We need our own atmospheric wafer handling robot. It stands in the clean front end of a process tool and moves 300 mm wafers between open carriers and the load locks. Toolmakers are asking us for it, and buying one in eats our margin. Plan on 300 a year. Parts and assembly should stay under 12,000 euros each, without a big tooling bill up front.

The wafers are 0.775 mm thick, weigh 0.13 kg and sit at 10 mm pitch. Touch only their backs, and find out which slots are full before picking. Now and then there's a bonded stack of up to 0.4 kg. Stations lie up to 700 mm from the robot's axis, measured to the wafer's centre, and heights vary by 380 mm. It must turn endlessly either way, and with a wafer aboard it has to swing inside a 330 mm radius. I want half a turn in 1.5 s and repeatability of 0.1 mm at the wafer. The air is class 1 and has to stay that way. If the power fails, the wafer stays held and nothing sinks.

The body goes into a 320 mm square well that is open at the front, where the cables and tubes come in. Four 3/8 in bolts on a 214 mm square hold it down, and the mounting face has a 60 mm exhaust opening centred 46 mm to the right of the axis. The lowest wafer position can be at most 950 mm above that face. Two people lift it in, so stay under 45 kg. A separate controller holds the motor drives and supplies 24 V DC, 30 A continuous. Its cables fit a 26-pin round inlet (MIL-DTL-5015, shell 28) and 25-pin and 50-pin D-sub plugs. House vacuum at 80 kPa below air and nitrogen at 0.3 bar arrive in 1/4 in tube. Use the nitrogen to flush the wafer line.

---

**What the stations ask**

A 0.775 mm wafer at 10 mm pitch leaves a 9.2 mm gap. A 0.4 kg stack 700 mm out must not make the blade touch its neighbours. An angular error of 0.14 mrad already moves the wafer 0.1 mm at that radius. Wires and vacuum must cross an endless joint.

**Getting out 700 mm and back inside 330 mm**

1. *Two equal links and a blade.* A linear slide with 520 mm of travel (wafer centre from 180 to 700 mm) and a carriage of about 100 mm fills 620 of the 660 mm swing circle. It also needs a long slot close under the wafers, which is hard to seal. Links of 219 mm between centres fold instead, and their joints are round.
   - Out: 2 × 219 × cos 5° + 341 = 777 mm to the wafer's centre.
   - Folded to 117.2°: the centre is 141 mm out, so the wafer's far rim swings at 291 mm.

2. *Belts keep the blade radial.* Motors at elbow and wrist would mean three rotary drives and encoders instead of two, and weight at the end of the arm. Pulleys of 60 to 30 teeth turn the elbow twice as far as the shoulder, and 20 to 40 teeth turn the hand back by half of that. Eccentric rollers on the belts' backs set the tension.

3. *Direct drive for turn and reach.* A gearbox with one arcminute of play (0.29 mrad) loses 0.2 mm at 700 mm. Two frameless motors of 4.3 N m, with absolute encoders, sit on coaxial shafts. The outer one carries the mast and upper arm, and the inner one drives the first belt.

4. *A steady bearing at the top of the mast.* At the motor's 12 N m peak the belt pulls 12 / 0.0477 = 250 N. Held only by its lower bearings, 683 mm below, the 35 × 1.5 mm inner shaft would bend about 6 mm. A three-spoked spider therefore holds its upper end.

**Lifting without a tall column**

5. *The lift stands beside the drives.* Put underneath, its bracket (top at 196 mm) would have to clear the vacuum union, which hangs 27 mm below the carriage. That makes column and mast up to 171 mm taller, and the robot heavier to lift in. The motor housings have a flat that passes the lift bracket with 2 mm to spare, so the wafer starts at 861 mm.

6. *Ball screw 16 × 10 and a 200 W servo.* 2π × 0.64 N m / 0.01 m × 0.9 = 360 N, against about 180 N for an estimated 18 kg of carriage, mast and arm. The spring brake holds 2π × 1.3 / 0.01 = 817 N.

7. *Two size 15 rails, with blocks 112 mm apart.* Play of 0.01 mm at a block becomes about 0.08 mm of height at the wafer, so the rails' seats are milled in one set-up on a stiff spine. The covers carry no load.

**Holding a wafer in a 9.2 mm gap**

8. *A 3 mm aluminium blade.* With pads it is 3.4 mm thick, which leaves 2.9 mm above and below while it is level. As a solid 88 × 3 section it sags about 0.5 mm under a wafer and 1.5 mm under 0.4 kg. Ceramic would be stiffer, but grinding its channels works against the cost aim. Levelling screws pitch the blade up, so that a normal wafer rides level.

9. *Vacuum pad with a 34 mm recess.* At 45 kPa it pulls 908 mm² × 0.045 = 41 N. The chuck valve joins pad and vacuum when it has no power.

10. *A light beam between the fork tips maps the slots.* A 300 mm rim bulges 14 mm into the 126 mm gap, and the throat is 19 mm deep.

**Keeping dust away and lines untwisted**

11. Slip rings at mast, elbow and wrist carry five wires, and O-ring unions, with a swivel fitting at the shoulder, carry the vacuum. Only the lift has a drag chain, inside the column. A fan over the exhaust opening draws the column's air down, and a floating seal stands 0.25 mm off the mast. The nitrogen valve's 0.5 mm orifice throttles the flush.

**How the pieces are made at 300 a year**

- Links, decks, plates, panel, wrist plate and blade: 6061-T6, milled. This needs no moulds, and castings would still need every bore machined. The links' pockets open upward or downward and are closed by 1.5 mm sheet.
- Spine and side posts: 6063-T6 extrusions. 300 spines of 687 mm use 206 m a year, which justifies a die.
- Motor housings, rotor hubs and pulleys: turned aluminium, with bearing seats cut in one holding.
- Elbow and wrist posts, outer shaft, bearing spacers and eccentrics: 303 stainless, turned; the bearing seats of posts and shaft are ground.
- Mast and inner shaft: 304 tube welded to turned ends.
- Column covers: 1.5 mm sheet, laser cut and rolled.
- Wafer pads: static-dissipative PEEK, turned.

**Bought**

Motors, encoders, rails, ball screw and support, coupling, bearings, belts, slip rings, drag chain, valves, filters, vacuum switch, fan, mapping fibres with amplifier, limit sensors, lamps, connectors, fittings, O-rings, bumpers and screws.

**Order of assembly**

1. Fit rails, blocks, cheeks and the lift unit to the spine.
2. Build each motor into its housing. Lead the slip ring's wires up their conduit while the upper housing is open below, then stack the two.
3. Fix the drives between the decks, then add the mast.
4. Close the cage: bottom plate, posts, wired panel, base, head plate, seal and top flange.
5. Fit spider, steady bearing, inner hub and shoulder ring.
6. Lay each belt round its flanged pulley and put both into the link. The plain pulley drops through the slack loop. Tension the belts.
7. Fit the hand, and turn it in its slots until the blade lies on its line of travel. Fit the covers.

**Check against the brief**

- Lift 380 mm: met, 438 mm.
- Reach 700 mm: met, 777 mm.
- Swing within 330 mm: met, 291 mm.
- Endless turning: met, the turn axis has no stop.
- Half a turn in 1.5 s: to be tested. At 240°/s it needs 5.6 rad/s². An estimated 4 kg arm and its load, all taken at 291 mm, with mast and rotors, give at most 0.40 kg m², so 2.2 of 4.3 N m.
- Repeatability 0.1 mm: to be tested; both belts are in the path. A shift of 0.01 mm at the wrist pulley's 31.8 mm radius moves the wafer 0.1 mm, so work out tooth play and stretch first, and specify preloaded guide blocks.
- Wafers touched only on the back: met, all five pads lie under it.
- 10 mm pitch: to be tested. The 2.9 mm each way shrinks by the blade's pitch and sag. Between 0.4 kg stacks, some 2.4 mm thick, it starts at 2.1 mm. Sum what is left along the blade before release.
- Finding full slots: provided for, to be tested.
- 0.4 kg stack: rated for 0.5 kg; sag to be tested. With the arm's own bending I estimate the pad 1.6 mm lower than under a wafer, and the far rim lower still. Stations for stacks must be taught higher.
- Power failure: to be tested. The brake holds over four times the lifted weight, and the wafer stays held while house vacuum lasts. If that can fail too, the line needs a check valve and reservoir, not in the model yet; ask the buyer. Turn and reach have no brakes, so the arm can be pushed round, and coasts if cut off in motion; the controller must stop it.
- Class 1 air: to be tested. The wrist's union rubs slightly above wafer height, under its hood.
- 320 mm well: met, 285 mm at the top flange.
- Bolts, exhaust opening, plugs and tubes: met, 10.5 mm holes on a 214 mm square, fan 46 mm to the right, 26, 25 and 50 pins, 1/4 in fittings.
- Lowest wafer 950 mm: met, 861 mm.
- 45 kg: 37 kg by estimate, to be weighed.
- 30 A continuous: met, 530 W / 24 V = 22 A.
- Nitrogen flush: provided through its own valve.
- 12,000 euros and tooling: not costed; parts, assembly and extrusion dies need quotes. Belts in place of arm motors, the aluminium blade and parts without moulds serve it.

Two service costs remain. The hand's angle must be reset after a belt is tensioned, and the column covers come off for greasing.

design.py (build123d, millimetres) builds the pieces and their assembly, and ends with product, the parts list, where each made piece names the folder of its shop programs. Its other words: bodies: what moves as one, the first standing still; joins: how the copies of a body hold; joints: a tree, each at 0 in the pose drawn; stops: copies that meet at the end of a range; couples: gears, screws, belts and cables; order: each copy with the way it comes from, and how far; show: about six seconds of the product at work; stands: false if it is held, hung or bolted down; mounted: what a wall, door or bench holds; yearly: how many are made in a year; spec: the ratings, loads, sizes and flows of such a product; drives: what moves each axis; tools: tool points with their payload; unit: two parts of one bought reducer or screw; harnesses: wires and cables with their ends, holds and runs, cut to length. Part 1 of 6:

FILE: design.py
"""Atmospheric wafer handling robot: ball-screw lift, two coaxial direct drives, belt-coupled arm, vacuum blade."""

import math
from functools import cache

from build123d import *


def polar(radius, angles):
    return [(radius * math.cos(math.radians(a)), radius * math.sin(math.radians(a))) for a in angles]


def bolt_circle(diameter, count, start=0):
    return polar(diameter / 2, [start + k * 360 / count for k in range(count)])


def left_right(*points):
    return [(side * x, y) for side in (-1, 1) for x, y in points]


def both_sides(*points):
    return [(x, side * y) for side in (-1, 1) for x, y in points]


def shifted(points, dx, dy):
    return [(x + dx, y + dy) for x, y in points]


# ---- Fits and fasteners
SLIP, WIDE_SLIP = 0.04, 0.1  # taken off a spigot that locates, and off one over 100 across
BOND = 0.05  # room for adhesive, and for a spigot that is welded
SEAT_PLAY, SEAT_GRIP = 0.02, 0.01  # round an outer ring that floats or is set in retaining compound, and in an inner ring that is pressed on
DOWEL_GRIP, DOWEL_PLAY = 0.02, 0.05  # a dowel's holes are reamed so much smaller where it stays, and larger where it slips in
DOWEL_SEAT = 6  # how deep it stands in a blind hole
LEAD_IN = 0.4
CLEARANCE = {2: 2.4, 3: 3.4, 4: 4.5, 5: 5.5, 6: 6.6}  # ISO 273 medium
TAP_DRILL = {3: 2.5, 4: 3.3}
COUNTERBORE, SINK = {3: 6.5, 4: 8, 5: 9.5, 6: 11}, {3: 3.2, 4: 4.5, 5: 5.5, 6: 7}  # across, and deep
CAP_HEAD = {3: 5.5, 4: 7, 5: 8.5, 6: 10}  # ISO 4762
SOCKET = {2: 1.5, 3: 2.5, 4: 3, 5: 4, 6: 5}
FLAT_HEAD = 2.24  # ISO 10642, times the thread
CORD, GLAND_W, GLAND_DEPTH, UNION_PLAY = 1.5, 2, 1.35, 0.2  # the rotary unions' O-rings are squeezed 10%, and run in PFPE grease on hard anodised bores
PORT_SEAL_D, PORT_SEAL_DEPTH = 7.4, 1.15  # seat of an O-ring 4 x 1.5 in a face
PASSAGE_D, PLUG_SEAT, PLUG_SINK = 2.5, 5, 0.3  # drilled vacuum passages and their plugs
BARB_BODY, SPOUT_L, SPOUT_BORE, ELBOW_SPOUT_Z, SWIVEL_D, SWIVEL_SPOUT_Z, FILTER_L = 2.5, 5, 1.6, 7.5, 11, 13, 40  # hose fittings
BARB_L, SWIVEL_REACH, FILTER_REACH = (start + SPOUT_L for start in (BARB_BODY, SWIVEL_D / 2, FILTER_L))

# ---- Pose and travels
HEADING = 182  # the blade's direction from +x
BEND = 10  # each link's angle from the line of travel
BEND_LEAST, BEND_MOST, BEND_OVERTRAVEL = 5, 117.2, 2  # 636 of radial stroke, and the angle from each of its ends to a buffer
BEND_STOPS = BEND_LEAST - BEND_OVERTRAVEL, BEND_MOST + BEND_OVERTRAVEL
STROKE, OVERTRAVEL = 438, 7  # the limit sensors trip 1 beyond the stroke, and the drive stops from full speed in 4.5 more

# ---- Column
BASE_W, BASE_T, BASE_CLIP = 270, 16, 42
BASE_BOLT_D, BASE_BOLTS = 10.5, left_right(*both_sides((107, 107)))  # for 3/8 in bolts
BASE_SCREWS, BASE_WELL_D, BASE_FLOOR = bolt_circle(226, 4, 45), 204, 4
COLUMN_D, COVER_T, COVER_GAP = 266.7, 1.5, 0.2
FRAME_R = COLUMN_D / 2 - COVER_T
BOTTOM_T, BOTTOM_OPENING = 14, 150
FRAME_Z, FRAME_H, FRAME_PLATE_D = BASE_T + BOTTOM_T, 687, 2 * FRAME_R - WIDE_SLIP
FRAME_TOP, HEAD_PLATE_T, HEAD_WEB, REGISTER = FRAME_Z + FRAME_H, 12, 2.5, 2
GRIP = {4: 7.5, 5: 6, 6: 5.5}  # of the two plates under the heads of the cage's screws
HOLLOW_D, HOLLOW_YS, HOLLOW_CORNER = 222, (-92, 74), 8.5  # in the head plate, and over it in the flange
TOP_Z, TOP_D, TOP_T, TOP_BORE = FRAME_TOP + HEAD_PLATE_T - REGISTER, 285, 12.7, 92
TOP_MOUNTS, TOP_JACKS = bolt_circle(268, 4, 46.5), bolt_circle(268, 4, 43.5)  # a robot that hangs by its flange is bolted, and levelled, by these
TOP_SKIN, SEAL_WALL, FLANGE_GRIP, FLANGE_SCREWS = 4, 5, 6, polar(120, (35, 145, 200, 240, 300, 340))
FAN_W, FAN_T, FAN_BORE, FAN_HUB, FAN_STRUT, FAN_BLADES = 60, 15, 57, 29, 2.4, 7  # it draws the column's dust down through the base
FAN_X, FAN_Z = 46, 5.5  # beside the foot union's way down
FAN_SCREWS, GRILLE_RS, GRILLE_W, GRILLE_BAR = left_right(*both_sides((25, 25))), (18, 25.5), 5.5, 3
COVER_SCREW_ZS = [48 + k * 201 for k in range(4)]
COVER_SCREW_ANGLE, SEAM_ANGLE = 3.3, 0.1  # from the parting plane
COVER_SCREW_ANGLES = [a + side * COVER_SCREW_ANGLE for a in (0, 180) for side in (-1, 1)]
COVER_HOLE_D = 5
WINDOW_W, WINDOW_H, WINDOW_Z = 91.2, 446, BOTTOM_T - COVER_GAP
WINDOW_ANGLE = math.degrees(math.asin(WINDOW_W / 2 / FRAME_R))
POST_W, POST_T = 28, 12
POST_X = FRAME_R - POST_T
POST_SCREWS = both_sides((125, 7))
SPINE_Y, SPINE_W, SPINE_R, SPINE_WALL = 95, 148, FRAME_R - 0.5, 4
CHANNEL_W, CHANNEL_Y, VOID_X, VOID_W, LEDGE_W, LEDGE_H = 66, 125, 53, 14, 4, 3
SPINE_SCREWS, SPINE_DOWELS = left_right((39.5, 112), (67, 103)), left_right((39.5, 101))
SEAL_D, SEAL_T, SEAL_ROOM, SEAL_FLOAT, SEAL_GAP = 102, 5, 5.2, 1, 0.25
BUMPER_D, BUMPER_H, BUMPER_STUD, BUMPERS = 20, 15, 8, left_right((73, 46))
TIE_MOUNT_W, TIE_MOUNT_H, TIE_BASE_T, TIE_BRIDGE_W = 9.5, 4, 1.2, 4
POST_TIE_X, FLOOR_TIE_R, PANEL_TIE_X = 125, 108, 39
POST_TIE_INSET = 2.8  # of the bundles on the posts, so that the heads of their ties clear the cover
EARTH_POINTS, LUG_T = [(45, -85), (-58, -108)], 0.8  # for the inlet's earth wire and the board's

# ---- Panel: x across, y up from its foot, z out of the recess's floor
PANEL_Y, PANEL_W, PANEL_WEB, PANEL_BACK, PANEL_END = 110, 90.4, 3, 11, 9
RECESS_W, RECESS_CORNER, RIM_BLEND, SILL_H, RIM_TOP, LINTEL_Y = 80, 3.2, 1.5, 3.5, WINDOW_H - 3 * COVER_GAP, WINDOW_H + 3
LINTEL_H, LINTEL_R, PANEL_RIB = 6, FRAME_R - COVER_GAP, 13.5  # behind the cover
PANEL_SCREWS = left_right((38, -PANEL_Y + PANEL_BACK / 2))
INLET_Y, INLET_PLATE, INLET_SINK = 35.5, (72, 54.5, 6), 1
INLET_PLATE_SCREWS = left_right(*both_sides((31, 20)))
INLET_D, INLET_BORE, INLET_FLANGE, INLET_H, INLET_CUPS = 44.45, 38.5, 50.8, 22, 18  # MIL-DTL-5015 box receptacle, shell 28
INLET_SCREWS, INLET_HOLE_D = left_right(*both_sides((19.85, 19.85))), 3.7
INLET_PINS = bolt_circle(28, 15, 102) + bolt_circle(17, 8) + bolt_circle(6.5, 3, 90)
DSUB_X, DSUB_SEAT = 6.5, 1.5
DSUB_25 = dict(y=100, pitch=47.04, shell=(9.2, 39.8), flange=(12.6, 53), rows=(13, 12))  # IEC 60807-3
DSUB_50 = dict(y=208, pitch=61.1, shell=(11.9, 53.6), flange=(15.4, 67), rows=(17, 16, 17))  # IEC 60807-3
JACK_SCREWS = [(DSUB_X, plug["y"] + side * plug["pitch"] / 2) for plug in (DSUB_25, DSUB_50) for side in (-1, 1)]
LAMPS = [(7 if k % 2 else 12.5, 132.3 + k * 6.35) for k in range(7)] + [(DSUB_X, 253.5)]
LAMP_HOLE_D, JACK_HOLE_D, SWITCH_HOLE_D = 5.3, 3.2, 6
LAMP_LEADS = left_right((1.27, 0))
BOARD, BOARD_Y, BOARD_GAP = (94, 196, 1.6), 168, 5
BOARD_SCREWS = left_right(*both_sides((42.5, 92)))
SOCKET_X = 40  # the row of pins of each side-entry socket
SOCKETS = {  # on the board's back: reference, pins, side, y
    "turn encoder": ("J4", 8, -1, 15), "reach encoder": ("J5", 9, -1, 42), "mapper": ("J7", 5, -1, 64),
    "lift encoder": ("J6", 10, 1, -48), "brake": ("J8", 2, 1, -72), "limits": ("J9", 6, 1, 15), "valves": ("J10", 4, 1, 58), "vacuum switch": ("J11", 3, 1, 76),
    "supply": ("J3", 4, -1, -72), "fan": ("J12", 3, 1, -82)}
SOCKET_NETS = {
    **{f"{axis} encoder": ["+5V", "GND", *(f"{axis.upper()}_{track}" for track in ("CLK", "CLKN", "DATA", "DATAN")), "PE"] for axis in ("lift", "turn", "reach")},
    "mapper": ["+24V_WRIST", "GND", "MAP", "TEACH", "PE"], "brake": ["+24V", "BRAKE"], "limits": ["+24V", "GND", "LIMIT_LOW", "+24V", "GND", "LIMIT_HIGH"],
    "valves": ["+24V", "RELEASE", "+24V", "PURGE"], "vacuum switch": ["+24V", "GND", "VAC_OK"], "supply": ["+24V_IN", "GND", "PE"], "fan": ["+24V", "GND"]}
MANIFOLD_Y, MANIFOLD_X, MANIFOLD = 371, 10, (54, 82, 20)
MANIFOLD_SCREWS, MANIFOLD_SIDE = both_sides((-11, 34), (31, 34)), MANIFOLD_X + MANIFOLD[0] / 2
GAS_PORTS, GAS_HOLE_D, G_EIGHTH, G_EIGHTH_PITCH = both_sides((0, 29.5)), 17.5, 9.73, 0.907  # ISO 228 G1/8
GALLERY_X, GALLERY_DEPTH, GALLERY_D, LEAD_WAY_DEPTH = 13, 11, 6.5, 4
SWITCH_W, SWITCH_H, SWITCH_LEAD_Y, DISPLAY = 34, 22, -24, (23, 13.5)
KEY_W, SWITCH_KEYS = 4, [(k * 5.5, -12) for k in range(-2, 3)]  # two output lamps and three keys
VALVE, VALVE_X, VALVE_HOLES = (48, 18, 12), 16, [(-4.5, 5.5), (21, -5.5)]
VALVE_SCREWS = [(x + dx, y - dy) for x, y in GAS_PORTS for dx, dy in VALVE_HOLES]
PURGE_PORT, VACUUM_PORT = GAS_PORTS
RESTRICTOR_D, RESTRICTOR_L = 0.6, 1.5  # ahead of valve and switch it passes 45 cm3/s: a bare pad reads -10 to -25 kPa, a held wafer -80; the set point is -45
VENT_PORT, VENT_D, VENT_DEPTH, BREATHER_STUD = (2 * GALLERY_X, VACUUM_PORT[1]), 3, 15, 4  # the chuck valve's third way, which lets air to the pad
VALVE_PORTS = GAS_PORTS + shifted(GAS_PORTS, GALLERY_X, 0) + [VENT_PORT]

# ---- Lift
RAIL_X, RAIL_Z, RAIL_L, RAIL_W, RAIL_PITCH, RAIL_SINK = 66, 370, 640, 15, 60, 5.3  # profile rail 15
RAIL_HOLES = [(0, k * RAIL_PITCH) for k in range(-5, 6)]
BLOCK_W, BLOCK_L, BLOCK_STEEL, BLOCK_H, BLOCK_GAP = 34, 61.4, 39.4, 28, 4.3
BLOCK_ZS, BLOCK_HOLES, NIPPLE_Y, NIPPLE_L = (96, 208), left_right(*both_sides((13, 13))), -22, 4
NIPPLE_BODY, NIPPLE_STEPS, NIPPLE_BORE = 6, [(2.6, 4), (3.6, 6.5)], 1.2
GREASE_PORT_Y, GREASE_NIPPLE_Y, GREASE_WAY_W, GREASE_WAY_DEPTH = -17.5, -22, 3, 2  # from the screw's axis: the nut's port, and its nipple on the upper deck
SCREW_Y, SCREW_Z, SCREW_D, SCREW_LEAD = 93.5, 201, 16, 10
TOP_BEARING_Z, BEARING_FLOAT, NUT_ROOM = FRAME_TOP + 5.5, 0.5, 4  # the screw's floating bearing
CIRCLIP_T, CIRCLIP_GROOVE, CIRCLIP_SLOT, CIRCLIP_EDGE = 1, 9.6, 1.1, 1.4  # DIN 471 10 x 1
JOURNAL_D, JOURNAL_L, DRIVE_END_D, DRIVE_END_L = 12, 40, 10, 15
NUT_D, NUT_L, NUT_FLANGE, NUT_SCREWS = 28, 57, (48, 40, 10), polar(19, (0, 45, 135, 180, 225, 315))
SUPPORT_PILOT, SUPPORT_SEAT, SUPPORT_T, SUPPORT_L, SUPPORT_SCREWS = 36, 19, 10, 31, bolt_circle(44, 4, 45)  # FK12
SERVO_Z, SERVO_W, SERVO_L, SERVO_PILOT, SERVO_FLANGE = 115, 60, 108, 50, 7.5
SERVO_SHAFT_D, SERVO_SHAFT_L, SERVO_SCREWS = 14, 30, bolt_circle(70, 4, 45)
OUTLET_X, OUTLET_Z = 11, -83
COUPLING_Z, COUPLING_D, COUPLING_L = SERVO_Z + 5, 32, 40
CLAMP_SCREWS, CLAMP_SEAT = [(11, 5), (11, COUPLING_L - 5)], 5
BRACKET_W, BRACKET_FOOT, BRACKET_HEAD, BRACKET_WINDOW, EAR_W, EAR_T = 64, 16, 14, 57, 94, 8
BRACKET_BEVEL, BRACKET_SCREWS = 4, left_right((40, 12), (40, 69))
LOWER_DECK_Z, LOWER_DECK_T, UPPER_DECK_Z, UPPER_DECK_T = 52, 10, 243, 14
CHEEK_T = 12
CHEEK_Y, CHEEK_Z = SPINE_Y - BLOCK_H, LOWER_DECK_Z + LOWER_DECK_T
CHEEK_ENDS = left_right((8, -CHEEK_T / 2))
CHEEK_SCREWS = left_right(*shifted(CHEEK_ENDS, RAIL_X, CHEEK_Y))
NUT_BLOCK, NUT_BLOCK_SCREWS = (60, 50, 18), left_right(*both_sides((23.5, 18.5)))
CHAIN_X, CHAIN_Y, CHAIN_Z, CHAIN_R, CHAIN_LINK = -91.5, -15.5, 92, 38, 26  # the middle of its bend
CHAIN_OUTSIDE, CHAIN_INSIDE, CHAIN_HOLE_PITCH = (19, 41), (15, 30), 21
CHAIN_RUNS = ((-CHAIN_R, 11), (CHAIN_R, 1))  # place and links of the fixed and of the moving run
CHAIN_HOLES, CHAIN_BAR_T = left_right((CHAIN_HOLE_PITCH / 2, 0)), (CHAIN_OUTSIDE[0] - CHAIN_INSIDE[0]) / 2
CHAIN_PIN_D, CHAIN_LAP, CHAIN_SOLE, BEND_LINKS = 8, 12, 1, 4
ANCHOR_W, ANCHOR_T, ANCHOR_FOOT, ANCHOR_SCREW_Y = 35, 3, -54, -48
COMB_ROOT, COMB_L, COMB_H, TOOTH_W = (13.5, 22.5), 8, 5, 2.5
COMB_Y, COMB_SCREWS, ANCHOR_SCREWS = COMB_ROOT[1] + COMB_L / 2, shifted(CHAIN_HOLES, 0, sum(COMB_ROOT) / 2), shifted(CHAIN_HOLES, 0, ANCHOR_SCREW_Y)
LINE_PITCH, LINE_COUNT = 4.9, 6  # of the cables and the hose in the chain
LINE_XS = [(k - (LINE_COUNT - 1) / 2) * LINE_PITCH for k in range(LINE_COUNT)]
(FIXED_END_Y, FIXED_END_Z), (MOVING_END_Y, MOVING_END_Z) = (
    (CHAIN_Y + y + CHAIN_OUTSIDE[0] / 2 + sole, CHAIN_Z + (links - 0.5) * CHAIN_LINK) for (y, links), sole in zip(CHAIN_RUNS, (0, CHAIN_SOLE)))
DECK_FRONT, DECK_ARM_W, HOSE_HOLE_D = MOVING_END_Y + ANCHOR_T, 12, 8
CHAIN_BRACKET_T, CHAIN_ARM_T, CHAIN_BRACKET_H = 5, 7, 20
POST_HOLE_PITCH, LIMIT_ZS = 19, (241.5, 691.5)
SENSOR, SENSOR_FOOT_T, SENSOR_SLOT_W, SENSOR_SLOT_DEPTH, SENSOR_TRIM = (7, 12.5, 22), 3, 5, 10, 2  # slots in its foot set where it trips
FLAG_T, FLAG_H, VANE_H, FLAG_XS, FLAG_SCREWS = 1.5, 16, 10, (56, 66, 78, 95, 105), both_sides((61, 9))
FLAG_W, FLAG_ARM_W, FLAG_HEEL = 28, 8, -1.5 * FLAG_T

# ---- Rotary drive
HOUSING_D, HOUSING_BORE, HOUSING_FLAT, HOUSING_SPLIT_Z = 132, 116, 61.5, 135
HOUSING_PILOT, HOUSING_NECK, HOUSING_BOSS_D = 110, 92, 56
TIE_SCREWS, HOUSING_SCREWS = bolt_circle(124, 4, 45), bolt_circle(122, 6)
TIE_RELIEF_D, TIE_RELIEF_L = 5.2, 40  # the upper part of each tie screw's hole is wider, so that the two drillings meet
STATOR_D, STATOR_BORE, STACK_H, WINDING_H, STATOR_RIM, STATOR_SLOTS = 115, 87, 25, 6.5, 2.8, 24
ROTOR_BORE, ROTOR_OVERHANG, AIR_GAP, ROTOR_POLES = 72, 2, 0.6, 28
REACH_STATOR_Z, TURN_STATOR_Z = 117, 213  # their upper faces
WINDING_ROOM_D, HOUSING_CEILING = STATOR_D - 2 * STATOR_RIM + 2, REACH_STATOR_Z + WINDING_H + 1.5
SHAFT_BEARING, SHAFT_BALLS, SHAFT_BEARING_ZS = (25, 47, 12), (6.38, 15), (101, 123)  # 7005
MAST_BEARING, MAST_BALLS, MAST_BEARING_ZS = (60, 78, 10), (4.76, 28), (221, 251)  # 71812
STEADY_BEARING, PIVOT_BEARING, SMALL_BEARING, IDLER_BEARING = (15, 24, 5), (25, 37, 7), (10, 22, 6), (15, 28, 7)  # 6802, 6805, 6900, 6902
REACH_HUB_Z, TURN_HUB_Z, HUB_FLANGE_D, CUP_BORE, CUP_FLOOR = 88, 184, 78, 62, 8
REACH_NUT, TURN_NUT, SCREW_NUT = (25, 38, 12), (60, 80, 11), (12, 22, 8)  # thread, outside, height
REACH_KEY, REACH_KEY_Z, TURN_KEY, TURN_KEY_Z = (4, 10, 2.5), 94.5, (4, 20, 2.5), 201  # DIN 6885: width, length, depth in the shaft
REACH_DISC_Z, TURN_DISC_Z, DISC = 73, 170, (64, 94, 1.5)
REACH_DISC_SEAT, TURN_DISC_SEAT, DISC_HUB_DROP, DISC_HUB_WALL, DISC_SCREW_DROP = 20, 55, 8, 6, 5
HEAD_X, HEAD_W, HEAD_H, HEAD_SEAT_W, HEAD_WINDOW_DEPTH, HEAD_RISE, HEAD_SCREW_PITCH = 63, 20, 14, 16, 11, 1, 29  # encoder read heads
SLIP_RING_D, SLIP_RING_ZS, SLIP_ROTOR_D, SLIP_SCREW_Z = 92, (3, 19), 68, 23
SLIP_RACE_D, SLIP_RACE_Z, SLIP_RACE_W = 72, 14, 4
HEAD_ANGLE, HEAD_FLANGE_T, SLIP_LEAD_Z, SLIP_SLOT_DEPTH = 190, 4, 11, 6
NOSE_D, NOSE_Z, NOSE_SEAL_ZS = 12, 35, (39, 45)
UNION_Z, UNION_PORT_Z, UNION_D, UNION_PILOT, UNION_FLANGE_T, UNION_FLOOR_T, UNION_FLAT, UNION_FLAT_H = 25, 30, 27, 24, 5, 2, 12, 11
UNION_FLANGE_D, UNION_PILOT_H, UNION_SCREWS, UNION_ANGLE, HOSE_HOLE = 44, 6, bolt_circle(35, 3), -40, (-56, 47)
SHAFT_D, SHAFT_WALL, SHAFT_TUBE_Z, SHAFT_HEAD_Z, SPIGOT_L = 35, 1.5, 146, 762, 5
VACUUM_TUBE_D, VACUUM_TUBE_WALL, VACUUM_TUBE_TOP = 6, 1, 783
TUBE_HOLE_D, TUBE_HOLE_L, FOOT_BORE, BOLT_FLOOR_Z = VACUUM_TUBE_D + 2 * BOND, 38, 10, VACUUM_TUBE_TOP + 2
OUTER_SHAFT_Z, OUTER_SHAFT_BORE = 144, 46
CONDUIT_D, CONDUIT_WALL, CONDUIT_SOCKET, CONDUIT_MOUTH = 5, 0.5, 5, 3.6
GROMMET_D, GROMMET_T, GROMMET_L, GROMMET_BORE = 6, 1, 3, 3  # in the conduit's lower end
MAST_D = 88.9
MAST_WALL, MAST_Z, MAST_TUBE_Z, MAST_HEAD_Z = 1.6, 270, 285, 738
MAST_FLANGE_D, MAST_FLANGE_T, SHAFT_FLANGE_T, MAST_PILOT, MAST_SCREWS = 108, 5, 7, 76, bolt_circle(99, 6, 30)
RING_Z, RING_D, RING_T, RING_PILOT, RING_PILOT_H, RING_BORE = 786.5, 135, 5.5, 69, 4, 55
RING_SCREW_CIRCLE, ARM_SCREW_CIRCLE = 82.5, 128
RING_SCREWS, MAST_DOWEL = bolt_circle(RING_SCREW_CIRCLE, 4, 45), bolt_circle(RING_SCREW_CIRCLE, 1, 180)
ARM_SCREWS, RING_DOWEL = bolt_circle(ARM_SCREW_CIRCLE, 6, 30), bolt_circle(ARM_SCREW_CIRCLE, 1, 180)
GUARD_D, GUARD_SEAT, GUARD_LIP = RING_BORE + 4, 2, 1.5
SPIDER_Z, SPIDER_D, SPIDER_T, SPOKE_R, SPOKE_ANGLE, SPOKE_HOLE_D = 777, 70, 7.5, 22, 325, 10
SPIDER_SCREWS, LEDGE_BORE, LEDGE_T = polar(30.5, (55, 165, 295)), 54, 4  # under the shoulder ring
SPIDER_LIP = 1  # the steady bearing floats above it, and comes off with the spider
STEADY_Z = SPIDER_Z + SPIDER_LIP + 2 * BEARING_FLOAT
SPIDER_WINDOWS, WINDOW_RS, PULLER_HOLE = ((-14, 33), (76, 122), (185, 278)), (14, 26), polar(24, [SPOKE_ANGLE - 180])
INNER_HUB_D, INNER_HUB_TOP, HUB_DOWEL_ANGLE, HUB_GROOVE_W, HUB_GROOVE_DEPTH = 32, 800, 145, 10, 1
TAPER, TAPER_Z, INNER_HUB_Z, SHAFT_END_Z = 5, 784.5, 785.5, 799  # the hub sits on a ground taper of 1 in 5
HUB_KEY, HUB_KEY_Z, PULLER_GROOVE_D, PULLER_GROOVE_W = (3, 8, 1.8), 790, 28, 3
HUB_DOWELS = bolt_circle(23, 2, HUB_DOWEL_ANGLE)

# ---- Arm: x along each link, z up from its underside
LINK = 219
SHEET_T, SHEET_GAP, LIP = 1.5, 0.2, 1.5
LINK_WALL, UPPER_SKIN, FORE_SKIN = 4.5, 3, 2
UPPER_Z, UPPER_H, UPPER_W, SHOULDER_D = RING_Z + RING_T, 39, 131, 152.4
SHOULDER_CAP_D, SHOULDER_CAP_SCREWS = 151.4, polar(72, (55, 125, 180, 235, 305))
SHOULDER_ROOM_D, SHOULDER_FLOOR, THROAT_R, LIGHTENING_R, LIGHTENING_W = 136, 5.5, 73, 54, 15
BELT_ROOM_W, BELT_ROOM_END, BELT_BAY, LIGHTENING_ARCS = 88, 182, (82, 167), ((-16, 16), (46, 110), (-110, -46))
SHOULDER_BLEND, ELBOW_BLEND, UPPER_COVER_START, FORE_COVER_START = 12, 16, 42, 24
UPPER_COVER_SCREWS = both_sides((76, 48), (173, 48), (266, 28))
FORE_Z, FORE_H, FORE_W, ELBOW_D = 836, 20, 84, 121
ELBOW_ROOM_D, ELBOW_FLOOR, ELBOW_CAP_D, ELBOW_CAP_SCREWS = 94, 3, 108, bolt_circle(101, 4, 45)
FORE_BOSSES, WRIST_FOOT_HOLES = both_sides((LINK - 100, 18)), both_sides((21, 19), (-40, 19))
FORE_COVER_SCREWS = FORE_BOSSES + shifted(WRIST_FOOT_HOLES, LINK, 0)
BELT_PITCH, BELT_BACK, BELT_LAND, BELT_TOOTH = 5, 1.17, 0.57, ((1.9, 0), (1.55, 0.3), (1.45, 0.9), (1.1, 1.57), (0.35, 2.02))  # HTD 5M
GROOVE_R, GROOVE_DEPTH, GROOVE_FLARE, TOOTH_TIP_R = 1.6, 2.2, 10, 0.5  # the pulleys' groove for an HTD 5M tooth of 3.05 x 2.06 with R0.43 roots
SHOULDER_TEETH, ELBOW_TEETH, FIXED_TEETH, WRIST_TEETH = 60, 30, 20, 40
UPPER_BELT_TEETH, UPPER_BELT_W, UPPER_BELT_Z, UPPER_IDLER = 134, 15, 805, (125, 31)
FORE_BELT_TEETH, FORE_BELT_W, FORE_BELT_Z, FORE_IDLER = 119, 9, 843.5, (80, 15.8)
ELBOW_RING_Z, ELBOW_FLANGE_Z = UPPER_BELT_Z - 0.5, UPPER_BELT_Z + UPPER_BELT_W + 0.5  # the upper belt runs between two flanges on the elbow pulley
ELBOW_RING_D, ELBOW_RING_SEAT, ELBOW_RING_T = 52, 41, 2.5
FORE_FLANGE_Z, WRIST_FLANGE_Z = FORE_BELT_Z - 0.2, FORE_BELT_Z + FORE_BELT_W + 0.3  # the forearm's has a flange under it at both pulleys, and one over it at the wrist
FIXED_FLANGE_D, FIXED_HUB_D, WASHER_WEB, FIXED_PULLEY_TOP = 35, 24, 0.8, FORE_BELT_Z + FORE_BELT_W + 0.1
WRIST_FLANGE_D, WRIST_FLANGE_T, WRIST_RING_SEAT, WRIST_RING_T = 66, 0.8, 48, 0.5
ECCENTRICITY, ECCENTRIC_HEAD, ECCENTRIC_LAND, ECCENTRIC_FLATS = 3.5, 4, 0.5, 19  # they take up 2.8 of the upper belt and 3.4 of the forearm's
IDLER_BOSS_D, IDLER_PIN_D, IDLER_PIN_L, IDLER_SOCKET_D, IDLER_SPACER_T = 23, 6, 5, 6.1, 1.5
ROLLER_D, ROLLER_MARGIN, ROLLER_LIP = 34, 1, 0.8  # each idler's roller stands out beyond both edges of its belt
UPPER_IDLER_Z, FORE_IDLER_Z = UPPER_BELT_Z + 0.5, FORE_BELT_Z + 0.5
SHOULDER_WEB, SHOULDER_SKIRT, SHOULDER_SKIRT_D, SHOULDER_DISH_D = 6, 2, INNER_HUB_D + 6, 82
BOLT_D, BOLT_HOLE_D, BOLT_L, BOLT_HEAD, BOLT_FLATS, BOLT_BORE = 8, 8.5, 16, 7, 14, 3
STOP_R, STOP_LUG_D, STOP_LUG_ANGLE = 40.5, 8, 80  # a lug under the shoulder pulley meets buffers on the heads of two screws in the upper arm
BUFFER_D, BUFFER_BORE, BUFFER_H = 16, 6.7, 4.5
STOP_ANGLE = 2 * math.degrees(math.asin((STOP_LUG_D + BUFFER_D) / 4 / STOP_R))
STOP_SCREWS = polar(STOP_R, (STOP_LUG_ANGLE + BEND_STOPS[0] - STOP_ANGLE, STOP_LUG_ANGLE + BEND_STOPS[1] + STOP_ANGLE))
ELBOW_POST_Z, ELBOW_FOOT_D, ELBOW_FOOT_T, ELBOW_FOOT_FLAT, ELBOW_PORT_H = 794.5, 88, 6, 40, 3
ELBOW_POST_SCREWS, ELBOW_SINK, ELBOW_BEARING_ZS = polar(38, (35, 105, 255, 325)), 2.4, (801.5, 812.5)
ELBOW_HUB_Z, ELBOW_HUB_D, ELBOW_PILOT, ELBOW_SPIGOT_L, ELBOW_SCREWS = 829, 64, 36, 3, bolt_circle(52, 6, 30)
ELBOW_SEAL_ZS, ELBOW_UNION_Z, ELBOW_PORT_X, ELBOW_PORT_D, ELBOW_BARB_ANGLE = (828, 836.5), 832, 25, 10, -20
FIXED_PULLEY_Z, FIXED_PULLEY_BORE, FIXED_PULLEY_SEAT, PULLEY_KEY, PULLEY_KEY_Z = 840.2, 16, 6.8, (2, 6, 1.2), 843.3
PIVOT_NUT, PULLEY_NUT, NUT_SLOT_L = (25, 32, 4), (14, 20, 3.5), 1.6
PIVOT_NECK, PIVOT_BORE, RISER_Y, UNION_GROOVE_D, UNION_GROOVE_W = 20, 6.6, 6, 17.5, 2.5
RELIEF_D, RELIEF_W, RAMP_ANGLE = 21.2, 2, 30  # a union's bore is wider than the free O-ring at its mouth and round its port
RAMP_L = (RELIEF_D - PIVOT_NECK) / 2 / math.tan(math.radians(RAMP_ANGLE))
RISER_D, BALL_D, BALL_SEAT_D, BALL_SEAT_L = 3, 3.175, 3.1, 5  # a 1/8 in ball is pressed into each riser's reamed mouth
ELBOW_BALL_DEPTH, WRIST_BALL_DEPTH = 0.8, 2.2  # short of the cross drilling
UNION_PORT_D, BUSH_BORE, BUSH_L, BUSH_Z = 2, 4.5, 8, 4.5
WIRE_WAY_Y, WIRE_WAY_W, WIRE_WAY_DEPTH, ELBOW_HOLD_X, WRIST_HOLD_X = -2.2, 3, 3.2, -33, -39
SLEEVE_D, SLEEVE_WALL, SLEEVE_L = 3.3, 0.7, 10  # as stretched over the arm's wires
CAPSULE_D, CAPSULE_L, STUB_D, STUB_FLATS, STUB_L = 6.5, 13.6, 4, 3.2, 3  # the slip ring in each post, and its rotor's end
DRIVER_Z, DRIVER_T, DRIVER_RIM, DRIVER_NOSE_D, DRIVER_NOSE_L = 17, 2, 3, 6, 4.5  # what turns that rotor with the forearm or the hand
DRIVER_SLOT_L, DRIVER_SLOT_W, DRIVER_TAIL_R, GUTTER_DEPTH, CAPSULE_DROP = 8.5, STUB_FLATS + 0.2, 4.5, 1.2, DRIVER_NOSE_L + 0.3
ELBOW_DRIVER_SCREWS, ELBOW_DRIVER_TAIL, PEDESTAL_W = both_sides((-24, 4)), 15, 8
WRIST_POST_Z, WRIST_FOOT_D, WRIST_FOOT_T, WRIST_TONGUE = 837.6, 68, 4.8, (46, 52)
WRIST_EAR_X, WRIST_EAR_W, WRIST_SINK, WRIST_PORT_X, BARB_NOTCH_W = -22, 14, 1.8, 29, 7.2
WRIST_POST_SCREWS, FOOT_BOSS_D = both_sides((WRIST_EAR_X, 36.8), (-41.5, 13.5)), 6.5  # the belt's teeth pass these bosses at every setting of its eccentric
WRIST_PULLEY_Z, WRIST_BEARING_ZS, WRIST_HUB_D, WRIST_PILOT, WRIST_PILOT_H, WRIST_EDGE = FORE_FLANGE_Z - WRIST_RING_T, (843, 851), 52, 40, 1.5, 0.3
WRIST_SEAL_ZS, WRIST_UNION_Z, WRIST_POST_TOP = (864.5, 871.5), 868, 874
WRIST_SCREWS = bolt_circle(45, 4, 45)
ELBOW_POST_TOP = FIXED_PULLEY_Z + FIXED_PULLEY_SEAT + PULLEY_NUT[2]
ELBOW_OUTLET_H, WRIST_OUTLET_H, RISER_OVERRUN = ELBOW_UNION_Z - ELBOW_POST_Z - 0.75, WRIST_UNION_Z - WRIST_POST_Z, 0.4
UPPER_CEILING, ELBOW_FOOT_SEAT, UPPER_IDLER_SEAT = UPPER_H - UPPER_SKIN, ELBOW_POST_Z + ELBOW_FOOT_T - UPPER_Z, UPPER_IDLER_Z + 2 * IDLER_BEARING[2] + IDLER_SPACER_T - UPPER_Z
FORE_CEILING, WRIST_FOOT_SEAT, FORE_IDLER_SEAT = FORE_H - FORE_SKIN, WRIST_POST_Z + WRIST_FOOT_T - FORE_Z, FORE_IDLER_Z + IDLER_BEARING[2] + IDLER_SPACER_T - FORE_Z

# ---- Hand: x outward from the wrist, z up from the blade's underside
HAND_Z = 857.5
BLADE_W, BLADE_T, BLADE_ROOT, BLADE_TIP = 88, 3, 54, 397
FORK_START, FORK_FULL, FORK_THROAT, FORK_W, FORK_GAP = 331, 372, 378, 150, 126
BLADE_SCREW_XS, BLADE_PORT_X = (66, 89), 82
BLADE_SCREWS = both_sides(*[(x, 32) for x in BLADE_SCREW_XS])
LEVELLING_SCREWS, LEVELLING_L = both_sides(*[(x, 37.5) for x in BLADE_SCREW_XS]), 6  # each pushes beside a blade screw that pulls: they set pitch and roll
YAW_TRIM, WASHER = 180 / WRIST_TEETH, (3.2, 6, 0.5)  # the hand turns half a tooth each way on its pulley
STRIP_W, STRIP_T, BLADE_STRIP, WRIST_STRIP = 16, 0.5, (74, 349), (21.5, 52)
VACUUM_CHANNEL_W, VACUUM_CHANNEL_DEPTH, DROP_D, BLADE_MARGIN, WRIST_MARGIN = 4, 2, 3.2, 6, 3.5
PAD_X, PAD_D, PAD_RECESS_D, PAD_T, PAD_RISE = 341, 40, 34, 1, 0.4
REST_PAD_D, REST_PADS = 9, both_sides((362, 35))
RIM_PADS = both_sides((203, 35))  # under the near rim of a 300 wafer
BLADE_SEAL, BLADE_SEAL_GROOVE, BLADE_SEAL_DEPTH = (10, 2), (10.2, 15.6), 1.45  # stretched onto the groove's inner wall; it seals a blade that is jacked off by 0.3
MESH_D, MESH_T, MESH_GRIP, MESH_SEAT, PLENUM_D, PLENUM_DEPTH = 8, 1, 0.05, 1.8, 6.5, 2.6  # the last filter before the wafer
FIBRE_Y, FIBRE_TIP_Y, FIBRE_TURNS, FIBRE_GROOVE, FIBRE_SLOT = 24, 69, (318, 368), 1.5, (68, 90)
FIBRE_D, FIBRE_BEND_R, FIBRE_HEAD, FIBRE_HEAD_X = 1.3, 30, (12, 3, 2), 386
FIBRE_RAMP, RAMP_SLOT, RAMP_SLOT_W = (-8, 14), (-2, 22), 3  # the fibres' leads slope down through the wrist plate
COUPLER_X, COUPLER, FERRULE = 45, (1.6, 1.23, 6.8), (1.25, 6.4)  # the blade's fibres plug into those leads: LC ferrules in split sleeves
FIBRE_LOW, FIBRE_HIGH = FIBRE_GROOVE - FIBRE_D / 2, BLADE_T - FIBRE_GROOVE + FIBRE_D / 2  # in the blade's underside, and in the top of its root
COUPLER_WELL, COUPLER_WELL_DEPTH, LEAD_GROOVE_DEPTH = (37, 55.5), 3.2, FIBRE_HIGH + FIBRE_D / 2
PLATE_T, PLATE_FRONT_T, PLATE_SHOULDER, PLATE_STEP, PLATE_END = 6.5, 9.5, 5, 41, 100
BRIDGE_STRIP, BRIDGE_MARGIN = (42, 86.5), 2.5  # the channel that leads over the blade's joint
WRIST_BOSS_D, WRIST_BOSS_H, WRIST_COLLAR_D, WRIST_COLLAR_H, WRIST_DROPS, WRIST_NUT_ROOM = 32, DRIVER_Z, 38, 8.5, (27, 46.5), PIVOT_NUT[2] + 1
WRIST_DRIVER_SCREWS, WRIST_DRIVER_TAIL, WRIST_DRIVER_ANGLE, HAND_EARTH = both_sides((10, 9)), -2, 90, (-18, 35)
HOOD_R, HOOD_H, HOOD_CORNER, HOOD_CORNER_R, HOOD_WALL, HOOD_FLANGE_T = 39, 23, (-32, 45), 6, 2.5, 4.5
HOOD_EDGE_R, SKIRT_END = 1.5, PLATE_SHOULDER - 2
HOOD_ROOF, HOOD_FRONT_SCREWS, HOOD_REAR_SCREWS = 2, both_sides((32, 37)), both_sides((-30, 43))
PANE, PANE_Z, PANE_T = (40, 9), 12.5, 2
AMPLIFIER, AMPLIFIER_X, AMPLIFIER_SCREWS = (14, 56, 12), -27.5, both_sides((0, 16))

UP = (Align.CENTER, Align.CENTER, Align.MIN)
DOWN = (Align.CENTER, Align.CENTER, Align.MAX)


# ---- Places on faces: z points out of the face, as a screw's head does
def top(points, z=0):
    return [Pos(x, y, z) for x, y in points]


def under(points, z=0):
    return [Pos(x, y, z) * Rot(180, 0, 0) for x, y in points]


def front(points, y=0):
    return [Pos(x, y, z) * Rot(90, 0, 0) for x, z in points]


def back(points, y=0):
    return [Pos(x, y, z) * Rot(-90, 0, 0) for x, z in points]


def right(points, x=0):
    return [Pos(x, y, z) * Rot(0, 90, 0) for y, z in points]


def left(points, x=0):
    return [Pos(x, y, z) * Rot(0, -90, 0) for y, z in points]


def radial(radius, heights, angles):
    return [Rot(0, 0, a) * Pos(radius, 0, z) * Rot(0, 90, 0) for a in angles for z in heights]


# ---- Features
def drill(places, diameter, depth):
    """Plain holes, and tapped ones at their major diameter."""
    with Locations(*places):
        Cylinder(diameter / 2, depth, align=DOWN, mode=Mode.SUBTRACT)


def counterbore(places, thread, depth, sink=None):
    drill(places, CLEARANCE[thread], depth)
    drill(places, COUNTERBORE[thread], sink or SINK[thread])


def countersink(places, thread, depth):
    head = FLAT_HEAD * thread / 2
    drill(places, CLEARANCE[thread], depth)
    with Locations(*places):
        Cone(thread / 2, head, head - thread / 2, align=DOWN, mode=Mode.SUBTRACT)


def pad(sketch, z0, z1, mode=Mode.ADD):
    extrude(Pos(0, 0, z0) * sketch, amount=z1 - z0, dir=(0, 0, 1), mode=mode)


def pocket(sketch, z0, z1):
    pad(sketch, z0, z1, Mode.SUBTRACT)


def side_pocket(place, width, height, radius, depth):
    with BuildSketch() as outline:
        RectangleRounded(width, height, radius)
    extrude(place * outline.sketch, amount=-depth, mode=Mode.SUBTRACT)


def keyseat(diameter, z, key, angle=0):
    width, length, depth = key
    with BuildSketch(Plane.YZ.rotated((0, 0, angle)).offset(diameter / 2)) as seat:
        with Locations((0, z)):
            SlotOverall(length, width, rotation=90)
    extrude(seat.sketch, amount=depth, both=True, mode=Mode.SUBTRACT)


def keyway_reach(diameter, key):
    width, _, depth = key
    return diameter / 2 + width - depth + 0.2

def keyway(diameter, height, key):
    pocket(patch(0, keyway_reach(diameter, key), -key[0] / 2, key[0] / 2), 0, height)


# ---- Sketches
def span(x0, x1, y0, y1, mode=Mode.ADD):
    with Locations(((x0 + x1) / 2, (y0 + y1) / 2)):
        Rectangle(abs(x1 - x0), abs(y1 - y0), mode=mode)


def patch(x0, x1, y0, y1, radius=0):
    with BuildSketch() as outline:
        span(x0, x1, y0, y1)
        if radius:
            fillet(outline.vertices(), radius)
    return outline.sketch


def discs(diameter, points=((0, 0),)):
    with BuildSketch() as outline:
        with Locations(*points):
            Circle(diameter / 2)
    return outline.sketch


def slot(x0, x1, width, y=0):
    with BuildSketch() as outline:
        with Locations(((x0 + x1) / 2, y)):
            SlotOverall(x1 - x0, width)
    return outline.sketch


def sector(inner, outer, start, end):
    middle = (start + end) / 2
    with BuildSketch() as outline:
        with BuildLine():
            far, near = polar(outer, (start, middle, end)), polar(inner, (end, middle, start))
            ThreePointArc(*far)
            Line(far[2], near[0])
            ThreePointArc(*near)
            Line(near[2], far[0])
        make_face()
    return outline.sketch


def corners(outline):
    """The vertices of a sketch at which its edges aren't tangent."""
    sharp = []
    for vertex in outline.vertices():
        ways = [e % t for e in outline.edges() for t in (0, 1) if (e @ t - Vector(vertex)).length < 1e-5]
        if len(ways) == 2 and ways[0].cross(ways[1]).length > 0.02:
            sharp.append(vertex)
    return sharp


def stepped(start, outside, inside=(), zero=0, edge=LEAD_IN):
    """Half section of a turned piece, from start upward in steps of (diameter, up to), with its corners chamfered. Heights count from zero."""
    def flank(rows):
        heights = [start, *(z for _, z in rows)]
        return [Vector(d / 2, z - zero) for (d, z1), z0 in zip(rows, heights) for z in (z0, z1)]

    ring = flank(outside) + flank(inside or [(0, outside[-1][1])])[::-1]
    points = []
    for before, here, after in zip(ring[-1:] + ring, ring, ring[1:] + ring[:1]):
        a, b = here - before, after - here
        broken = here.X > 0 and a.cross(b).Z > 0 and min(a.length, b.length) > 2.4 * edge > 0
        points += [here - a.normalized() * edge, here + b.normalized() * edge] if broken else [here]
    with BuildSketch(Plane.XZ) as section:
        Polygon(*points, align=None)
    return section.sketch


def turn(*steps, **sizes):
    revolve(stepped(*steps, **sizes), Axis.Z)


def groove(inner, outer, z, width):
    revolve(stepped(z - width / 2, [(outer, z + width / 2)], [(inner, z + width / 2)], edge=0), Axis.Z, mode=Mode.SUBTRACT)


def loop(wheels, grow=0):
    """Tangents and arcs, anticlockwise round wheels (x, y, radius); one of negative radius presses from outside."""
    def touch(wheel, way):
        return Vector(wheel[0], wheel[1]) + Vector(math.sin(way), -math.cos(way)) * (wheel[2] + grow)

    pairs = list(zip(wheels, wheels[1:] + wheels[:1]))
    ways = [math.atan2(b[1] - a[1], b[0] - a[0]) + math.asin((a[2] - b[2]) / math.dist(a[:2], b[:2])) for a, b in pairs]
    edges = []
    for (a, b), way, onward in zip(pairs, ways, ways[1:] + ways[:1]):
        sweep_angle = (onward - way) % math.copysign(math.tau, b[2])
        edges.append(Edge.make_line(touch(a, way), touch(b, way)))
        edges.append(Edge.make_three_point_arc(touch(b, way), touch(b, way + sweep_angle / 2), touch(b, onward)))
    return edges


def pitch_radius(teeth):
    return teeth * BELT_PITCH / math.tau


def tip_diameter(teeth):
    return 2 * (pitch_radius(teeth) - BELT_LAND)


def inner_land(bearing):
    """The widest shoulder that touches only a bearing's inner ring."""
    return round(bearing[0] + 0.3 * (bearing[1] - bearing[0]), 1)


def outer_land(bearing):
    return round(bearing[1] - 0.3 * (bearing[1] - bearing[0]))


IDLER_PITCH_R = ROLLER_D / 2 + BELT_BACK  # both idlers run on their belt's back
UPPER_WHEELS = [(0, 0, pitch_radius(SHOULDER_TEETH)), (LINK, 0, pitch_radius(ELBOW_TEETH)), (*UPPER_IDLER, -IDLER_PITCH_R)]
FORE_WHEELS = [(0, 0, pitch_radius(FIXED_TEETH)), (LINK, 0, pitch_radius(WRIST_TEETH)), (*FORE_IDLER, -IDLER_PITCH_R)]


def pulley_outline(teeth):
    """Each groove has a round floor, flared flanks and rounded tips; the first lies on x."""
    tip = tip_diameter(teeth) / 2
    with BuildSketch() as form:
        with BuildLine():
            floor = CenterArc((0, 0), GROOVE_R, 90 + GROOVE_FLARE, 180 - 2 * GROOVE_FLARE)
            upper, lower = PolarLine(floor @ 0, GROOVE_DEPTH, GROOVE_FLARE), PolarLine(floor @ 1, GROOVE_DEPTH, -GROOVE_FLARE)
            Line(upper @ 1, lower @ 1)
        make_face()
    with BuildSketch() as outline:
        Circle(tip)
        with PolarLocations(tip - GROOVE_DEPTH + GROOVE_R, teeth):
            add(form.sketch, mode=Mode.SUBTRACT)
        fillet([v for v in outline.vertices() if math.hypot(v.X, v.Y) > tip - 0.01], TOOTH_TIP_R)
    return outline.sketch


def pulley_grooves(teeth, z0, z1, wheels, index, skew):
    """Grooves timed to the belt's teeth on wheel 0 or 1; skew is the link's angle from the pulley's own x."""
    run = loop(wheels)[0]
    start = math.degrees(math.atan2((run @ 0).Y, (run @ 0).X) - index * run.length / pitch_radius(teeth)) + skew
    pocket(discs(2 * pitch_radius(teeth)) - Rot(0, 0, start) * pulley_outline(teeth), z0, z1)


# ---- Column
def fan_outline(grow=0):
    half = FAN_W / 2 + grow
    return patch(-half, half, -half, half, 4 + grow)


def fan_seat():
    return Pos(FAN_X, 0) * fan_outline(1)


def base_well():
    """The lift motor's encoder stands in a bay of it"""
    return discs(BASE_WELL_D) + discs(SERVO_W, [(0, SCREW_Y)])


def grille():
    """The fan's outlet. The host's mounting face has an exhaust opening of 60 under it, so that no dust is blown into the clean air"""
    with BuildSketch() as slots:
        for radius in GRILLE_RS:
            margin = math.degrees(math.asin((GRILLE_W + GRILLE_BAR) / 2 / radius))
            for start in range(0, 360, 90):
                SlotArc(Edge.make_circle(radius, Plane.XY, start + margin, start + 90 - margin), GRILLE_W)
    return Pos(FAN_X, 0) * slots.sketch


def make_base_plate():
    with BuildPart() as plate:
        with BuildSketch() as outline:
            Rectangle(BASE_W, BASE_W)
            chamfer(outline.vertices(), BASE_CLIP)
            fillet(outline.vertices(), 6)
        extrude(amount=BASE_T)
        chamfer(plate.edges().group_by(Axis.Z)[-1], LEAD_IN)
        pocket(base_well(), BASE_FLOOR, BASE_T)
        pad(fan_seat(), BASE_FLOOR, FAN_Z)
        pocket(grille(), 0, FAN_Z)
        drill(under(shifted(FAN_SCREWS, FAN_X, 0)), 3, FAN_Z)
        drill(top(BASE_BOLTS, BASE_T), BASE_BOLT_D, BASE_T)
        counterbore(under(BASE_SCREWS), 6, BASE_T)
    return plate.part


def frame_holes(face, z, thickness):
    for size, screws in ((6, SPINE_SCREWS), (5, left_right(*POST_SCREWS)), (4, PANEL_SCREWS)):
        counterbore(face(screws, z), size, thickness, thickness - GRIP[size])


def make_bottom_plate():
    with BuildPart() as plate:
        turn(0, [(FRAME_PLATE_D, BOTTOM_T)])
        with BuildSketch() as opening:  # room for the foot union with its hose, the fan and the lift motor
            Circle(BOTTOM_OPENING / 2)
            span(0, FAN_X + FAN_W / 2 + 3, -FAN_W / 2 - 2, FAN_W / 2 + 2)
            span(-SERVO_W / 2 - 1, SERVO_W / 2 + 1, 0, SCREW_Y + SERVO_W / 2 + 0.5)
            fillet(corners(opening), 6.5)
        extrude(amount=BOTTOM_T, mode=Mode.SUBTRACT)
        frame_holes(under, 0, BOTTOM_T)
        drill(under(BASE_SCREWS + BUMPERS), 6, BOTTOM_T)
        drill(under(EARTH_POINTS), 4, BOTTOM_T)
        drill(top(SPINE_DOWELS, BOTTOM_T), 4 + DOWEL_PLAY, BOTTOM_T)
    return plate.part


def head_plate_hollow():
    """The mast's flange rises into it; the bumpers stand beside it."""
    x, y = BUMPERS[-1]
    margin = BUMPER_D / 2 + 2
    with BuildSketch() as hollow:
        Circle(HOLLOW_D / 2)
        span(-HOLLOW_D, HOLLOW_D, *HOLLOW_YS, Mode.INTERSECT)
        for side in (-1, 1):
            span(side * (x - margin), side * HOLLOW_D, y - margin, HOLLOW_D, Mode.SUBTRACT)
        fillet(corners(hollow), HOLLOW_CORNER)
    return hollow.sketch


def make_head_plate():
    """It closes the cage, and carries the screw's floating bearing and the mast's seal"""
    screw = [(0, SCREW_Y)]
    with BuildPart() as plate:
        turn(0, [(FRAME_PLATE_D, HEAD_PLATE_T)], [(TOP_BORE, HEAD_PLATE_T)])
        pocket(head_plate_hollow(), 0, HEAD_PLATE_T - HEAD_WEB)
        frame_holes(top, HEAD_PLATE_T, HEAD_PLATE_T)
        counterbore(under(FLANGE_SCREWS), 4, HEAD_PLATE_T, HEAD_PLATE_T - FLANGE_GRIP)
        drill(under(screw), NUT_D + 2, NUT_ROOM)
        drill(under(screw), outer_land(SMALL_BEARING), HEAD_PLATE_T)
        pocket(discs(SMALL_BEARING[1], screw), TOP_BEARING_Z - BEARING_FLOAT - FRAME_TOP, HEAD_PLATE_T)
        drill(under(BUMPERS), 6, BUMPER_STUD + 2.5)
        drill(under(SPINE_DOWELS), 4 + DOWEL_PLAY, DOWEL_SEAT)
    return plate.part


def top_flange_hollow():
    return discs(HOLLOW_D) - discs(SEAL_D + 2 * (SEAL_FLOAT + SEAL_WALL))


def make_top_flange():
    """It is screwed on from below, so that its top has no recess that gathers dust."""
    with BuildPart() as flange:
        turn(0, [(TOP_D, TOP_T)], [(2 * FRAME_R, REGISTER), (SEAL_D + 2 * SEAL_FLOAT, REGISTER + SEAL_ROOM), (TOP_BORE, TOP_T)])
        pocket(top_flange_hollow(), REGISTER, TOP_T - TOP_SKIN)
        drill(top(TOP_MOUNTS, TOP_T), 6, 9)
        drill(top(TOP_JACKS, TOP_T), 5, 9)
        drill(under(FLANGE_SCREWS, REGISTER), 4, 8.5)
    return flange.part


def spine_section(stock=0):
    """stock: what the extrusion has on its seats for milling."""
    ledge = RAIL_W / 2 - RAIL_X  # the left rail lies against it, and the right one is set to the left
    with BuildSketch() as voids:
        for side in (-1, 1):
            span(side * VOID_X - VOID_W / 2, side * VOID_X + VOID_W / 2, SPINE_Y + SPINE_WALL, SPINE_R)
        Circle(SPINE_R - SPINE_WALL, mode=Mode.INTERSECT)
        fillet(corners(voids), 2)
    with BuildSketch() as section:
        span(-SPINE_W / 2, SPINE_W / 2, SPINE_Y - stock, COLUMN_D)
        span(ledge - stock, ledge + LEDGE_W + stock, SPINE_Y - LEDGE_H, SPINE_Y)
        Circle(SPINE_R, mode=Mode.INTERSECT)
        add(patch(-CHANNEL_W / 2, CHANNEL_W / 2, 0, CHANNEL_Y, 6), mode=Mode.SUBTRACT)
        add(voids.sketch, mode=Mode.SUBTRACT)
    return section.sketch


def spine_end_holes():
    """Places, size and depth: for the end plates' screws and for their dowels."""
    screws, dowels = (under(points) + top(points, FRAME_H) for points in (SPINE_SCREWS, SPINE_DOWELS))
    return (screws, 6, 18), (dowels, 4 - DOWEL_GRIP, DOWEL_SEAT + 1)


def make_spine():
    with BuildPart() as spine:
        pad(spine_section(), 0, FRAME_H)
        for holes in spine_end_holes():
            drill(*holes)
        drill(front(left_right(*shifted(RAIL_HOLES, RAIL_X, RAIL_Z - FRAME_Z)), SPINE_Y), 4, 13)
        drill(front(shifted(BRACKET_SCREWS, 0, SERVO_Z - FRAME_Z), SPINE_Y), 5, 15)
    return spine.part


def post_section():
    """Its origin lies on the inner face."""
    with BuildSketch() as section:
        span(0, 2 * POST_T, -POST_W / 2, POST_W / 2)
        with Locations((-POST_X, 0)):
            Circle(FRAME_R, mode=Mode.INTERSECT)
    return section.sketch


def post_holes():
    """Places, thread and depth: for the end plates, the covers, and the sensors or the chain bracket."""
    ends = shifted(POST_SCREWS, -POST_X, 0)
    covers = [Pos(-POST_X, 0, 0) * place for place in radial(FRAME_R, [z - FRAME_Z for z in COVER_SCREW_ZS], (-COVER_SCREW_ANGLE, COVER_SCREW_ANGLE))]
    inner = left(left_right(*[(POST_HOLE_PITCH / 2, z - FRAME_Z) for z in (*LIMIT_ZS, FIXED_END_Z + ANCHOR_SCREW_Y)]))
    return (under(ends) + top(ends, FRAME_H), 5, 13), (covers, 4, POST_T + 1), (inner, 3, POST_T)


def make_side_post():
    with BuildPart() as post:
        pad(post_section(), 0, FRAME_H)
        for holes in post_holes():
            drill(*holes)
    return post.part


def half_cover(window):
    with BuildPart() as cover:
        pad(sector(FRAME_R, COLUMN_D / 2, 180 + SEAM_ANGLE, 360 - SEAM_ANGLE), COVER_GAP, TOP_Z - BASE_T - COVER_GAP)
        drill(radial(COLUMN_D / 2, [z - BASE_T for z in COVER_SCREW_ZS], (180 + COVER_SCREW_ANGLE, -COVER_SCREW_ANGLE)), COVER_HOLE_D, 2 * COVER_T)
        if window:
            pocket(sector(PANEL_Y, COLUMN_D, 270 - WINDOW_ANGLE, 270 + WINDOW_ANGLE), WINDOW_Z, WINDOW_Z + WINDOW_H)
    return cover.part


def make_front_cover():
    return half_cover(window=True)


def make_rear_cover():
    return half_cover(window=False)


def make_mast_seal():
    with BuildPart() as seal:
        turn(0, [(SEAL_D, SEAL_T)], [(MAST_D + 2 * SEAL_GAP, SEAL_T)])
        groove(MAST_D, MAST_D + 4, SEAL_T / 2, 1.5)  # labyrinth chamber
    return seal.part


# ---- Panel
def d_shell(plug, grow=0):
    width, length = (size + 2 * grow for size in plug["shell"])
    with BuildSketch() as outline:
        Trapezoid(length, width, 80, rotation=90)
        fillet(outline.vertices(), 2.8 + grow)
    return outline.sketch


def plug_seat(plug):
    width, length = plug["flange"]
    return Pos(DSUB_X, plug["y"]) * patch(-width / 2 - 1, width / 2 + 1, -length / 2 - 1, length / 2 + 1, 3.2)


def panel_end_holes():
    ends = [(x, -PANEL_BACK / 2) for x, _ in PANEL_SCREWS]
    return front(ends) + back(ends, FRAME_H), 4, PANEL_END
